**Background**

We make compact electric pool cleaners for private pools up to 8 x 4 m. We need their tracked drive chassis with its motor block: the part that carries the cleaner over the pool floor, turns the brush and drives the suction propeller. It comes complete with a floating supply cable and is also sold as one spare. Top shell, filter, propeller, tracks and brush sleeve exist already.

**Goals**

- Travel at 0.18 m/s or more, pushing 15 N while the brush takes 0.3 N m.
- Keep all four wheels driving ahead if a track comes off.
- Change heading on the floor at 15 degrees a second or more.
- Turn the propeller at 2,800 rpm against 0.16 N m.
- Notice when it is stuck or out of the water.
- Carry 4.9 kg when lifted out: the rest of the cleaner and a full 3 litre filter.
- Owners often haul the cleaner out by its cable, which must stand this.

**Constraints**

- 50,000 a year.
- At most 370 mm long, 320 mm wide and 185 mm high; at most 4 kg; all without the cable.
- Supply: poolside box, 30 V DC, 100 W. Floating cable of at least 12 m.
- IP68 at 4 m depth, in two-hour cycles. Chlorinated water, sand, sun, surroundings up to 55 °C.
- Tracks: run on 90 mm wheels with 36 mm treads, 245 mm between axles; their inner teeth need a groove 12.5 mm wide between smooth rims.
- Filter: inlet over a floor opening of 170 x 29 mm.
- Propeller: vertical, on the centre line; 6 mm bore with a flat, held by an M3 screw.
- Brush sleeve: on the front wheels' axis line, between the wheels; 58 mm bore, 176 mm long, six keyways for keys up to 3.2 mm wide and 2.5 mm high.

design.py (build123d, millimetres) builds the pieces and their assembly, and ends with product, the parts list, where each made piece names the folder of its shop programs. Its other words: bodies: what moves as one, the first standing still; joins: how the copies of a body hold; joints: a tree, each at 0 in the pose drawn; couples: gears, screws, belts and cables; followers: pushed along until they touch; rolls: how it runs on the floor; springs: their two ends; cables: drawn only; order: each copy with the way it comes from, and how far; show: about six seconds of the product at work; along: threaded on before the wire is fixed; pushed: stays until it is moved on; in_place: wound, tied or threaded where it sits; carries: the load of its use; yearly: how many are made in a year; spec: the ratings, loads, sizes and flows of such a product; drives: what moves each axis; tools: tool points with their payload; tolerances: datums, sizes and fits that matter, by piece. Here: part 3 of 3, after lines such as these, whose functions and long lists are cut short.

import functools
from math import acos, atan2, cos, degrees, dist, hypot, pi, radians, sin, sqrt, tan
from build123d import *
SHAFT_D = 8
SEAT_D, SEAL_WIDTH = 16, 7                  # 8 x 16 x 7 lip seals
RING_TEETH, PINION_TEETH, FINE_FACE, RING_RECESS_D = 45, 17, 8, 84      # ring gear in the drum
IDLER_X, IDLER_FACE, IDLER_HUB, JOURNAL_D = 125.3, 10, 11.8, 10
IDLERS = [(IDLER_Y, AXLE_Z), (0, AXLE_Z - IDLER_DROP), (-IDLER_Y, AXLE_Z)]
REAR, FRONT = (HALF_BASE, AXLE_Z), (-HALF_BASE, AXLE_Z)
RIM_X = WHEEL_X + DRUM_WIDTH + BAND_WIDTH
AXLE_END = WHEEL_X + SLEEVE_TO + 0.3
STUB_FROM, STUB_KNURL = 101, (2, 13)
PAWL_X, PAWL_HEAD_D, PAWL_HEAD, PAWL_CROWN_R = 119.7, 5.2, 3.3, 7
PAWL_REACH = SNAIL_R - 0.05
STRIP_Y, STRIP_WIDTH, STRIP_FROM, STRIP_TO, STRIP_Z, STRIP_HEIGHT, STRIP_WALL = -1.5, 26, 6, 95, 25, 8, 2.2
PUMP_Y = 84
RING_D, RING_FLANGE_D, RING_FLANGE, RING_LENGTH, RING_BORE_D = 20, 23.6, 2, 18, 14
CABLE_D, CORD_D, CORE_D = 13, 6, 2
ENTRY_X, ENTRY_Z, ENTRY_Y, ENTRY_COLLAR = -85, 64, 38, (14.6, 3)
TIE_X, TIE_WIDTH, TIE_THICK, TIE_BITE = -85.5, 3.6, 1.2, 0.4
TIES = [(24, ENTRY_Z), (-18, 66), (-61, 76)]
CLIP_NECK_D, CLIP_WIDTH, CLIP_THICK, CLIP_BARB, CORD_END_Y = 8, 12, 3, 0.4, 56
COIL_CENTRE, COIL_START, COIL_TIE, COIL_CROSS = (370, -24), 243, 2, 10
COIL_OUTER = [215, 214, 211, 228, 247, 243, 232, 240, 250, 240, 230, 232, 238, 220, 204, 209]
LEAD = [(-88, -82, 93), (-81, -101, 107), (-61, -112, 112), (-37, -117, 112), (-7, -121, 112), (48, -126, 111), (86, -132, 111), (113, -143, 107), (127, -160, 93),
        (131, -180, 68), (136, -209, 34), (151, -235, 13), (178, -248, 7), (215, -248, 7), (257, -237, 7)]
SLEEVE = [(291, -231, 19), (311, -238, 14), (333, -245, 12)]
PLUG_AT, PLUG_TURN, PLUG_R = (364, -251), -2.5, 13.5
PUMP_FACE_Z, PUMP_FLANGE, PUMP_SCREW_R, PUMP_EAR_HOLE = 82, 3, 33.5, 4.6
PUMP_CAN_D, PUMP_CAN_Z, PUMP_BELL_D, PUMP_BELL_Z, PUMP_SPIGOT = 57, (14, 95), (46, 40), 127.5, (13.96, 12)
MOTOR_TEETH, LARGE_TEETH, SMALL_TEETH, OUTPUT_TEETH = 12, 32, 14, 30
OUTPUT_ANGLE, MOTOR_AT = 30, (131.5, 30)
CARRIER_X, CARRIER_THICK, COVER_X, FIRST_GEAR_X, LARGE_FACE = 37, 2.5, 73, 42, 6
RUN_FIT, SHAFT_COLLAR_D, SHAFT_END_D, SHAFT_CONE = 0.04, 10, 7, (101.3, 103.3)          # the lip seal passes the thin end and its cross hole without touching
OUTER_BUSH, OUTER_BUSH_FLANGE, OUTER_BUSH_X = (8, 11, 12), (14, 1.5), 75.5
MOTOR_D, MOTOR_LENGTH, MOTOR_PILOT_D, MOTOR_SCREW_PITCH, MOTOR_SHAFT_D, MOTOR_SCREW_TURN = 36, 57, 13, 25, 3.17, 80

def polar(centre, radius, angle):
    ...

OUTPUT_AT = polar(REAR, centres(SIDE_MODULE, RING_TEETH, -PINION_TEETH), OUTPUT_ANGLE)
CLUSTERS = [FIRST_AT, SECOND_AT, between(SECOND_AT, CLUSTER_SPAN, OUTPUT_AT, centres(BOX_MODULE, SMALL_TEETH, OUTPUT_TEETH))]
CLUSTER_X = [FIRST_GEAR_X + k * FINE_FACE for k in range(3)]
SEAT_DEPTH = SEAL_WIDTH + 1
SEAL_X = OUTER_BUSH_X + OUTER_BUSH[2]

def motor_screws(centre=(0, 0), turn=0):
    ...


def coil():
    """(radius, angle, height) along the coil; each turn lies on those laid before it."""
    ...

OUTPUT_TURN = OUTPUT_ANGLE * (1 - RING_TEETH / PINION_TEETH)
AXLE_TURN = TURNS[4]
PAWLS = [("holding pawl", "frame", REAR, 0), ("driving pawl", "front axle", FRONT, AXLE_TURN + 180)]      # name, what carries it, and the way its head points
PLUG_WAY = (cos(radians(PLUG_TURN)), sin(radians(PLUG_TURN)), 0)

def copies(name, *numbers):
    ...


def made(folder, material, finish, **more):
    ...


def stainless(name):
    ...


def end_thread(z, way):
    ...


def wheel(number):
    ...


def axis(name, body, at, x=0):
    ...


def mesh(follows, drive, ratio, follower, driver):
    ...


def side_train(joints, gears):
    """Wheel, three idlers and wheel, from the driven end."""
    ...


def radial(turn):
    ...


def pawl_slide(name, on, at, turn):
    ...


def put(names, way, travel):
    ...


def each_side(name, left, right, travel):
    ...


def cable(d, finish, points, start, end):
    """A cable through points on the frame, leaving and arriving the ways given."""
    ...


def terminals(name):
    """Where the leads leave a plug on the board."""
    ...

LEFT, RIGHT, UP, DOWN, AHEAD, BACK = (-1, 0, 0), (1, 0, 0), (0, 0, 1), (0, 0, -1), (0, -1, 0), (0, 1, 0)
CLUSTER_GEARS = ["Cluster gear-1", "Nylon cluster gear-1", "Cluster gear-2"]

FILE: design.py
RATIO = RING_TEETH / PINION_TEETH * OUTPUT_TEETH / SMALL_TEETH * (LARGE_TEETH / SMALL_TEETH) ** 2 * LARGE_TEETH / MOTOR_TEETH
BLACK, GREY, WHITE, JACKET = "#141416 plastic", "#97999c plastic", "#ecece8 plastic", "#8d8f93 plastic"
PUMP_MOTOR = "brushed DC pump motor 57 x 81 mm, 27 V 55 W 2800 rpm 0.18 N m, ball bearings, long aluminium bell, 8 mm hard-chromed 316 shaft, fan and suppression capacitors"
TRACTION_MOTOR = "brushed DC motor RS-555, 30 V 11 W 3600 rpm 0.03 N m, with suppression capacitors"
JACKET_START, CORD_END = (ENTRY_X, ENTRY_Y - ENTRY_COLLAR[1], ENTRY_Z), (ENTRY_X, CORD_END_Y, ENTRY_Z)
SLEEVE_START = (*polar(COIL_CENTRE, COIL_OUTER[0] + 2, COIL_START), 21)
SLEEVE_WAY, CORD_WAY = (1, -0.55, -0.2), (1, -0.3, 0)
JACKET_LINE = [JACKET_START, *[(TIE_X, *at) for at in TIES], *LEAD, *[(*polar(COIL_CENTRE, r, a), z) for r, a, z in coil()[1:]], SLEEVE_START]

product = {
    "name": "Pool cleaner robot drive chassis with motor block and floating cable",
    # It is sold as one spare; the cleaner's top shell, filter, propeller, tracks and brush sleeve are not part of it.
    "yearly": 50000,
    "pieces": {
        "Frame": made("frame", "ASA", BLACK),
        "Side plate": made("side_plate", "ASA", GREY),
        "Left strip cover": made("left_strip_cover", "ASA", BLACK),
        "Right strip cover": made("right_strip_cover", "ASA", BLACK),
        "Wheel hub": made("wheel_hub", "acetal (POM)", BLACK),
        "Wheel rim": made("wheel_rim", "ASA", BLACK),
        "Wheel cap": made("wheel_cap", "PP", "#77797c plastic"),
        "Idler": made("idler", "acetal (POM)", WHITE),
        "Stub axle": made("stub_axle", "stainless steel 316", "stainless steel", threads=[end_thread(AXLE_END - STUB_FROM, -1)]),
        "Front axle": made("front_axle", "stainless steel 316", "stainless steel", threads=[end_thread(AXLE_END, -1), end_thread(-AXLE_END, 1)]),
        "Pawl": made("pawl", "stainless steel 316", "stainless steel"),
        "Pawl spring": made("pawl_spring", "stainless steel 316", "stainless steel"),
        "Axle bush": made("axle_bush", "acetal (POM)", BLACK),
        "Shaft bush": made("shaft_bush", "acetal (POM)", BLACK),
        "Brush roller": made("brush_roller", "PP", BLACK),
        "Roller centre": made("roller_centre", "PP", BLACK),
        "Motor housing": made("motor_housing", "ASA", "#1c1c20 plastic"),
        "Housing base": made("housing_base", "ASA", BLACK),
        "Seal ring": made("seal_ring", "brass C360", "brass"),
        "Gear carrier": made("gear_carrier", "PBT-GF30", "#c9c4b4 plastic"),
        "Gear cover": made("gear_cover", "PBT-GF30", "#c9c4b4 plastic"),
        "Motor pinion": made("motor_pinion", "sintered steel", "steel"),
        "Cluster gear": made("cluster_gear", "acetal (POM)", WHITE),
        "Nylon cluster gear": made("nylon_cluster_gear", "PA6", "#d9d2b8 plastic"),
        "Output gear": made("output_gear", "sintered steel", "steel"),
        "Output shaft": made("output_shaft", "stainless steel 316", "stainless steel"),
        "Drive pinion": made("drive_pinion", "acetal (POM)", WHITE),
        "Control board": made("control_board", "FR4", "green"),
        "Cable grommet": made("cable_grommet", "PVC", "#3a3b3e plastic"),
        "Cord clip": made("cord_clip", "acetal (POM)", WHITE),
        "Pump motor": {"bought": PUMP_MOTOR, "material": "steel", "finish": "zinc steel", "grams": 690},
        "Pump rotor": {"bought": PUMP_MOTOR, "material": "steel", "finish": "stainless steel", "grams": 500},
        "Traction motor": {"bought": TRACTION_MOTOR, "material": "steel", "finish": "zinc steel", "grams": 140,
                           "threads": [{"male": False, "d": 3, "pitch": 0.5, "from": [*at, 0], "to": [*at, -4]} for at in motor_screws()]},
        "Traction rotor": {"bought": TRACTION_MOTOR, "material": "steel", "finish": "steel", "grams": 90},
        "Inner bush": {"bought": "oil-filled sintered bronze bush 6 x 9 x 6", "material": "sintered bronze", "finish": "bronze", "grams": 1.4},
        "Outer bush": {"bought": "oil-filled sintered bronze bush 8 x 11 x 12, flange 14 x 1.5", "material": "sintered bronze", "finish": "bronze", "grams": 4},
        "Lip seal": {"bought": "twin-lip shaft seal 8 x 16 x 7 NBR, stainless spring", "material": "rubber NBR", "finish": "black rubber", "grams": 1.5},
        "Housing O-ring": {"bought": "O-ring 190 x 2.5 EPDM, 50 Shore A", "material": "rubber EPDM", "finish": "black rubber", "grams": 3.5},
        "Turret O-ring": {"bought": "ORING 17.5x1.5", "material": "rubber EPDM", "finish": "black rubber"},
        "Screw O-ring": {"bought": "ORING 4x2", "material": "rubber EPDM", "finish": "black rubber"},
        "Entry O-ring": {"bought": "ORING 10.5x1.5", "material": "rubber EPDM", "finish": "black rubber"},
        **{name: stainless("TAPPING 4x12") for name in ("Plate screw", "Base screw", "Block screw", "Pump screw", "Foot screw")},
        **{name: stainless("TAPPING 2.9x9.5") for name in ("Strip screw", "Rim screw", "Cover screw", "Board screw")},
        "Rear screw": stainless("TAPPING 2.9x13"),
        "Wheel screw, thread lock": stainless("ISO7045 M4x6"),
        "Wheel washer": {**stainless("large washer ISO 7093, 4.3 x 12 x 1"), "grams": 0.8},
        "Motor screw, thread lock": {"bought": "ISO7045 M3x6"},
        **{name: {**stainless("slotted spring pin ISO 8752, 3 x 14"), "grams": 0.5} for name in ("Axle pin", "Shaft pin")},
        "Gear pin": {"bought": "ISO2338 5x24"},
        **{name: {"bought": part, "material": "PA6", "finish": WHITE, "grams": 1} for name, part in (
            ("Supply socket", "JST B3P-VH header, 10 A"), ("Pump socket", "JST B2P-VH header, 10 A"), ("Traction socket", "JST B2B-XH header, 3 A"),
            ("Supply plug", "JST VHR-3N plug, 10 A"), ("Pump plug", "JST VHR-2N plug, 10 A"), ("Traction plug", "JST XHP-2 plug, 3 A"))},
        "White cable tie": {"bought": "cable tie 3.6 x 100, natural", "material": "PA6", "finish": WHITE, "grams": 0.5},
        "Black cable tie": {"bought": "cable tie 3.6 x 100, black", "material": "PA6", "finish": BLACK, "grams": 0.5},
        "Coil tie": {"bought": "cable tie 4.8 x 280, natural", "material": "PA6", "finish": WHITE, "grams": 2},
        "Cable plug": {"bought": "3-pole cable plug IP68 with gland and screw collar, 10 A", "material": "PA6", "finish": "#26272a plastic", "grams": 40},
    },
    "bodies": {
        "frame": ["Frame-1"],
        "right rear wheel": wheel(3),
        "front axle": [*wheel(4), "Front axle-1", "Pawl spring-2", "Roller centre-1", *copies("Brush roller", 1, 2), *copies("Axle pin", 1, 2, 3), *copies("Wheel washer", 2, 4), *copies("Wheel screw, thread lock", 2, 4)],
        "left front wheel": wheel(2),
        "left rear wheel": wheel(1),
        "holding pawl": ["Pawl-1"],
        "driving pawl": ["Pawl-2"],
        **{f"{side} idler {k + 1}": [f"Idler-{first + k}"] for side, first in (("left", 1), ("right", 4)) for k in range(3)},
        "output shaft": ["Output shaft-1", "Output gear-1", "Drive pinion-1", "Shaft pin-1"],
        **{f"cluster {k + 1}": [name] for k, name in enumerate(CLUSTER_GEARS)},
        "traction rotor": ["Traction rotor-1", "Motor pinion-1"],
        "pump rotor": ["Pump rotor-1"],
    },
    "joins": [
        *[[f"Wheel cap-{k}", f"Wheel rim-{k}", "snap"] for k in (1, 2, 3, 4)],
        ["Cord clip-1", "Cable grommet-1", "snap"],
        # The stub axles are knurled. The acetal bushes are only a light fit: key or tongue takes the torque, and wheel or pinion shuts them in
        *[[name, "Frame-1", "press"] for name in copies("Stub axle", 1, 2) + copies("Axle bush", 1, 2)],
        *[[name, "Motor housing-1", "press"] for name in ("Outer bush-1", "Lip seal-1", "Shaft bush-1", "Seal ring-1")],
        ["Lip seal-2", "Seal ring-1", "press"],
        ["Inner bush-1", "Gear carrier-1", "press"],
        ["Shaft pin-1", "Output shaft-1", "press"],
        *[[name, "Front axle-1", "press"] for name in copies("Axle pin", 1, 2, 3)],
        ["Motor pinion-1", "Traction rotor-1", "press"],
        *[[f"{name} socket-1", "Control board-1", "solder"] for name in ("Supply", "Pump", "Traction")],
        # The plugs' contacts grip the posts, and their latches hook on the sockets' walls
        *[[f"{name} plug-1", f"{name} socket-1", "press"] for name in ("Supply", "Pump", "Traction")],
        *[[name, "Frame-1", "tie"] for name in ("White cable tie-1", "White cable tie-2", "Black cable tie-1")],
    ],
    "joints": [
        axis("traction", "right rear wheel", REAR, RIM_X),
        axis("brush", "front axle", FRONT),
        axis("left front wheel", "left front wheel", FRONT, -RIM_X),
        axis("left rear wheel", "left rear wheel", REAR, -RIM_X),
        *[pawl_slide(*pawl) for pawl in PAWLS],
        *[axis(f"{name} idler {k + 1}", f"{name} idler {k + 1}", at, side * IDLER_X) for name, side in (("left", -1), ("right", 1)) for k, at in enumerate(IDLERS)],
        axis("output shaft", "output shaft", OUTPUT_AT, OUTER_BUSH_X),
        *[axis(f"cluster {k + 1}", f"cluster {k + 1}", at, x + LARGE_FACE) for k, (at, x) in enumerate(zip(CLUSTERS, CLUSTER_X))],
        axis("traction rotor", "traction rotor", MOTOR_AT, CARRIER_X),
        {"name": "pump", "type": "hinge", "on": "frame", "moves": "pump rotor", "at": [0, PUMP_Y, PUMP_FACE_Z], "axis": [0, 0, 1]},
    ],
    "couples": [
        mesh("output shaft", "traction", RING_TEETH / PINION_TEETH, "Drive pinion-1", "Wheel hub-3"),
        # Each mesh of the gearbox pairs unlike materials: steel, acetal, nylon, acetal, steel. Teeth and pins get a tacky PAO grease.
        mesh("cluster 3", "output shaft", -OUTPUT_TEETH / SMALL_TEETH, CLUSTER_GEARS[2], "Output gear-1"),
        mesh("cluster 2", "cluster 3", -LARGE_TEETH / SMALL_TEETH, CLUSTER_GEARS[1], CLUSTER_GEARS[2]),
        mesh("cluster 1", "cluster 2", -LARGE_TEETH / SMALL_TEETH, CLUSTER_GEARS[0], CLUSTER_GEARS[1]),
        mesh("traction rotor", "cluster 1", -LARGE_TEETH / MOTOR_TEETH, "Motor pinion-1", CLUSTER_GEARS[0]),
        *side_train(["traction", *[f"right idler {k}" for k in (1, 2, 3)], "brush"], ["Wheel hub-3", *copies("Idler", 4, 5, 6), "Wheel hub-4"]),
        *side_train(["left front wheel", *[f"left idler {k}" for k in (3, 2, 1)], "left rear wheel"], ["Wheel hub-2", *copies("Idler", 3, 2, 1), "Wheel hub-1"]),
    ],
    "followers": [
        {"joint": "left front wheel", "between": ["Wheel hub-2", "Pawl-2"], "pushed": True},
        {"joint": "driving pawl", "between": ["Pawl-2", "Wheel hub-2"], "toward": -1},
        {"joint": "holding pawl", "between": ["Pawl-1", "Wheel hub-1"], "toward": -1},
    ],
    "springs": [{"copy": f"Pawl spring-{k}", "from": [on, [-PAWL_X, *polar(at, SHAFT_D / 2, turn)]], "to": [name, [-PAWL_X, *polar(at, PAWL_REACH - PAWL_HEAD, turn)]]}
                for k, (name, on, at, turn) in enumerate(PAWLS, 1)],
    "drives": [
        # 0.03 N m at 3600 rpm through 79 : 1 leaves 1.65 N m after five meshes and the seal; the board's limit of 0.74 A gives 2.3 N m.
        {"joint": "traction", "by": ["Traction motor-1", "Traction rotor-1"], "rated": 1.5, "peak": 2.3, "speed": round(3600 * 6 / RATIO), "brake": False},
        # The peak is the starting torque. Of the 15 W that the motor loses, 9 W reach the water through bell, spigot and brass ring; it runs 25 K over the pool.
        {"joint": "pump", "by": ["Pump motor-1", "Pump rotor-1"], "rated": 0.18, "peak": 0.3, "speed": 2800 * 6, "brake": False},
    ],
    # The rest of the cleaner, 1.9 kg, and a filter that holds 3 litres as it is lifted out.
    "tools": [{"on": "Frame-1", "at": [0, STRIP_Y, STRIP_Z], "payload_kg": 4.9}],
    "rolls": {"along": [0, -1, 0], "driven_by": "traction",
              "wheels": [["traction", "Wheel rim-3"], ["brush", "Wheel rim-4"], ["left front wheel", "Wheel rim-2"], ["left rear wheel", "Wheel rim-1"]]},

    # 30 V, 3.3 A: from the poolside box, whose button and trip cut it, by the cable plug and the floating cable's 0.75 mm2 cores to the supply socket and the board's 4 A fuse.
    # The third core is a signal line from the box to the controller.
    # 5 V, 10 mA: from the board's regulator, for the controller and the tilt switch.
    # Pump motor, 2.52 A at the 27 V that the cable leaves: from the board's MOSFET and shunt, by the pump plug and two 0.75 mm2 leads. It starts first, with the traction off and
    # the duty ramped, so that its 4.1 A at peak torque circle through the freewheel diode and the box gives 3.3 A at most.
    # Traction motor, 0.55 A, limited to 0.74 A: from the board's H-bridge and shunt, by the traction plug and two 0.35 mm2 leads.
    # With the pump running and the traction stalled, the box gives 3.27 A; if an overloaded pump asks for more than 3.33 A, the controller cuts its duty.
    # There are no brakes or encoders: the shunts tell a stall and running dry, and the tilt switch a wall or beach.
    "cables": [
        # One 6 mm cord runs from the plug through the grommet, inside foam jacket and shrink sleeve; it is drawn in four lengths
        cable(CABLE_D, JACKET, JACKET_LINE, AHEAD, SLEEVE_WAY),
        cable(8.5, "black rubber", [SLEEVE_START, *SLEEVE], SLEEVE_WAY, CORD_WAY),
        cable(CORD_D, JACKET, [SLEEVE[-1], (*PLUG_AT, PLUG_R)], CORD_WAY, PLUG_WAY),
        cable(CORD_D, JACKET, [JACKET_START, CORD_END], BACK, BACK),
        *[cable(CORE_D, colour, [(ENTRY_X + shift, *CORD_END[1:]), (ENTRY_X + shift, 65, ENTRY_Z - 9), (ENTRY_X + shift + 1, 65.5, 42), ((ENTRY_X + shift + end[0]) / 2, 67, 30 + 1.2 * shift), (end[0] - 1, 68.5, 39 + shift / 2), end], BACK, UP)
          for colour, shift, end in zip(("brown plastic", "white plastic", "blue plastic"), (-2, 0, 2), terminals("supply"))],
        *[cable(CORE_D, colour, [start, (-PUMP_CAN_D / 2 - 2, PUMP_Y + way, PUMP_CAN_Z[0] + 12)], DOWN, RIGHT)
          for colour, way, start in zip(("red plastic", "black plastic"), (4, -4), terminals("pump"))],
        *[cable(1.5, colour, [start, (CARRIER_X - MOTOR_LENGTH - 3, *at)], DOWN, RIGHT) for colour, start, at in zip(("red plastic", "black plastic"), terminals("traction"), motor_screws(MOTOR_AT, 90))],
    ],
    "order": [
        {"group": "gearbox", "steps": [
            {"put": ["Gear carrier-1"]},
            put("Inner bush-1", LEFT, 25),
            put(["Traction motor-1", "Traction rotor-1"], LEFT, 20),
            put(copies("Motor screw, thread lock", 1, 2), RIGHT, 45),
            put("Motor pinion-1", RIGHT, 40),
            put(copies("Gear pin", 1, 2, 3), RIGHT, 45),
            *[put(name, RIGHT, 40) for name in CLUSTER_GEARS],
            put("Output gear-1", RIGHT, 20),
            put("Gear cover-1", RIGHT, 30),
            put(copies("Cover screw", 1, 2, 3), RIGHT, 15)]},
        {"group": "pump gland", "steps": [
            {"put": ["Seal ring-1"]},
            put("Turret O-ring-1", DOWN, 10)]},
        {"group": "cable end", "steps": [
            {"put": ["Cable grommet-1"]},
            put("Entry O-ring-1", BACK, 15)]},
        {"group": "board", "steps": [
            {"put": ["Control board-1"]},
            put(["Supply socket-1", "Pump socket-1", "Traction socket-1"], DOWN, 10)]},
        {"group": "base", "steps": [
            {"put": ["Housing base-1"]},
            put(["Housing O-ring-1", "Screw O-ring-1", "Screw O-ring-2"], UP, 10)]},
        {"group": "motor block", "steps": [
            {"put": ["Motor housing-1"]},
            put("@pump gland", UP, 25),
            # The motor's spigot goes into the brass ring with heat paste; its ears float on their screws until those are tight.
            put(["Pump motor-1", "Pump rotor-1"], DOWN, 135),
            put(copies("Pump screw", 1, 2, 3, 4), DOWN, 85),
            put("Lip seal-2", UP, 30),
            # Saddle and outer bush line the gearbox up with the shaft's bore before its foot is screwed fast.
            put("@gearbox", DOWN, 80),
            put("Output shaft-1", RIGHT, 55),
            put("Outer bush-1", RIGHT, 50),
            put(copies("Foot screw", 1, 2), DOWN, 65),
            put("Lip seal-1", RIGHT, 40),
            # The cord goes in with the grommet, and gets its supply plug inside the housing; cables have no step of their own
            put("@cable end", AHEAD, 30),
            put("Cord clip-1", DOWN, 40),
            put("@board", DOWN, 40),
            put(copies("Board screw", 1, 2, 3, 4), DOWN, 40),
            put(["Supply plug-1", "Pump plug-1", "Traction plug-1"], DOWN, 25),
            put("@base", DOWN, 55),
            put(copies("Base screw", *range(1, 10)) + copies("Rear screw", 1, 2), DOWN, 70)]},
        {"group": "roller", "steps": [
            {"put": ["Roller centre-1"]},
            *each_side("Brush roller", [1], [2], 15)]},
        *[{"group": name, "steps": [{"put": [f"Pawl-{k}"]}, put(f"Pawl spring-{k}", radial(turn + 180), 20)]} for k, (name, _, _, turn) in enumerate(PAWLS, 1)],
        {"put": ["Frame-1"]},
        *each_side("Stub axle", [1], [2], 40),
        *each_side("Axle bush", [1], [2], 35),
        put(["Left strip cover-1", "Right strip cover-1"], UP, 95),
        put(copies("Strip screw", 1, 2, 3, 4), UP, 95),
        put("@motor block", DOWN, 170),
        put("Shaft bush-1", RIGHT, 45),
        *each_side("Block screw", [1, 2, 3], [4, 5], 50),
        put("Drive pinion-1", RIGHT, 40),
        put("Shaft pin-1", radial(OUTPUT_TURN + 180), 45),
        put("@roller", AHEAD, 85),
        put("Front axle-1", LEFT, 280),
        put(copies("Axle pin", 1, 2, 3), radial(AXLE_TURN + 180), 60),
        *[put(f"@{name}", radial(turn), 60) for name, _, _, turn in PAWLS],
        # A left hub goes on with a deep end of its snail at the pawl.
        *each_side("Wheel hub", [1, 2], [3, 4], 40),
        *each_side("Wheel washer", [1, 2], [3, 4], 10),
        *each_side("Wheel screw, thread lock", [1, 2], [3, 4], 15),
        *each_side("Idler", [1, 3], [4, 6], 35),
        *each_side("Idler", [2], [5], 35),
        *each_side("Wheel rim", [1, 2], [3, 4], 15),
        *each_side("Rim screw", range(1, 7), range(7, 13), 25),
        *each_side("Wheel cap", [1, 2], [3, 4], 15),
        *each_side("Side plate", [1], [2], 20),
        *each_side("Plate screw", [1, 2], [3, 4], 25),
        {"put": ["White cable tie-1", "White cable tie-2", "Black cable tie-1"], "in_place": "tied"},
        put("Cable plug-1", PLUG_WAY, 30),
        {"put": ["Coil tie-1"], "in_place": "tied"},
    ],
    "show": [
        {"move": {"pump": 1080}, "seconds": 1},
        {"move": {"traction": 360, "pump": 3600}, "seconds": 2.5, "steady": True},
        {"move": {"traction": 720, "pump": 6120}, "seconds": 2.5, "steady": True},
    ],
    "carries": [{"on": ["Frame-1"], "newtons": 50}],
    "tolerances": {
        "Output shaft": {"features": [{"at": [(SHAFT_D - RUN_FIT) / 2, 0, SEAL_X + SEAL_WIDTH / 2], "size": "h7", "ra": 0.4}]},
        "Seal ring": {"features": [{"at": [SEAT_D / 2, 0, RING_LENGTH - SEAT_DEPTH / 2], "size": "H8"}, {"at": [RING_BORE_D / 2, 0, (RING_LENGTH - SEAT_DEPTH) / 2], "size": "H8"}]},
    },
    "spec": {"grams": 3600, "volts": 30, "watts": 100, "ip": 68, "depth_m": 4, "ambient": 55, "rpm": 2800, "use": "outdoor, wet"},
}
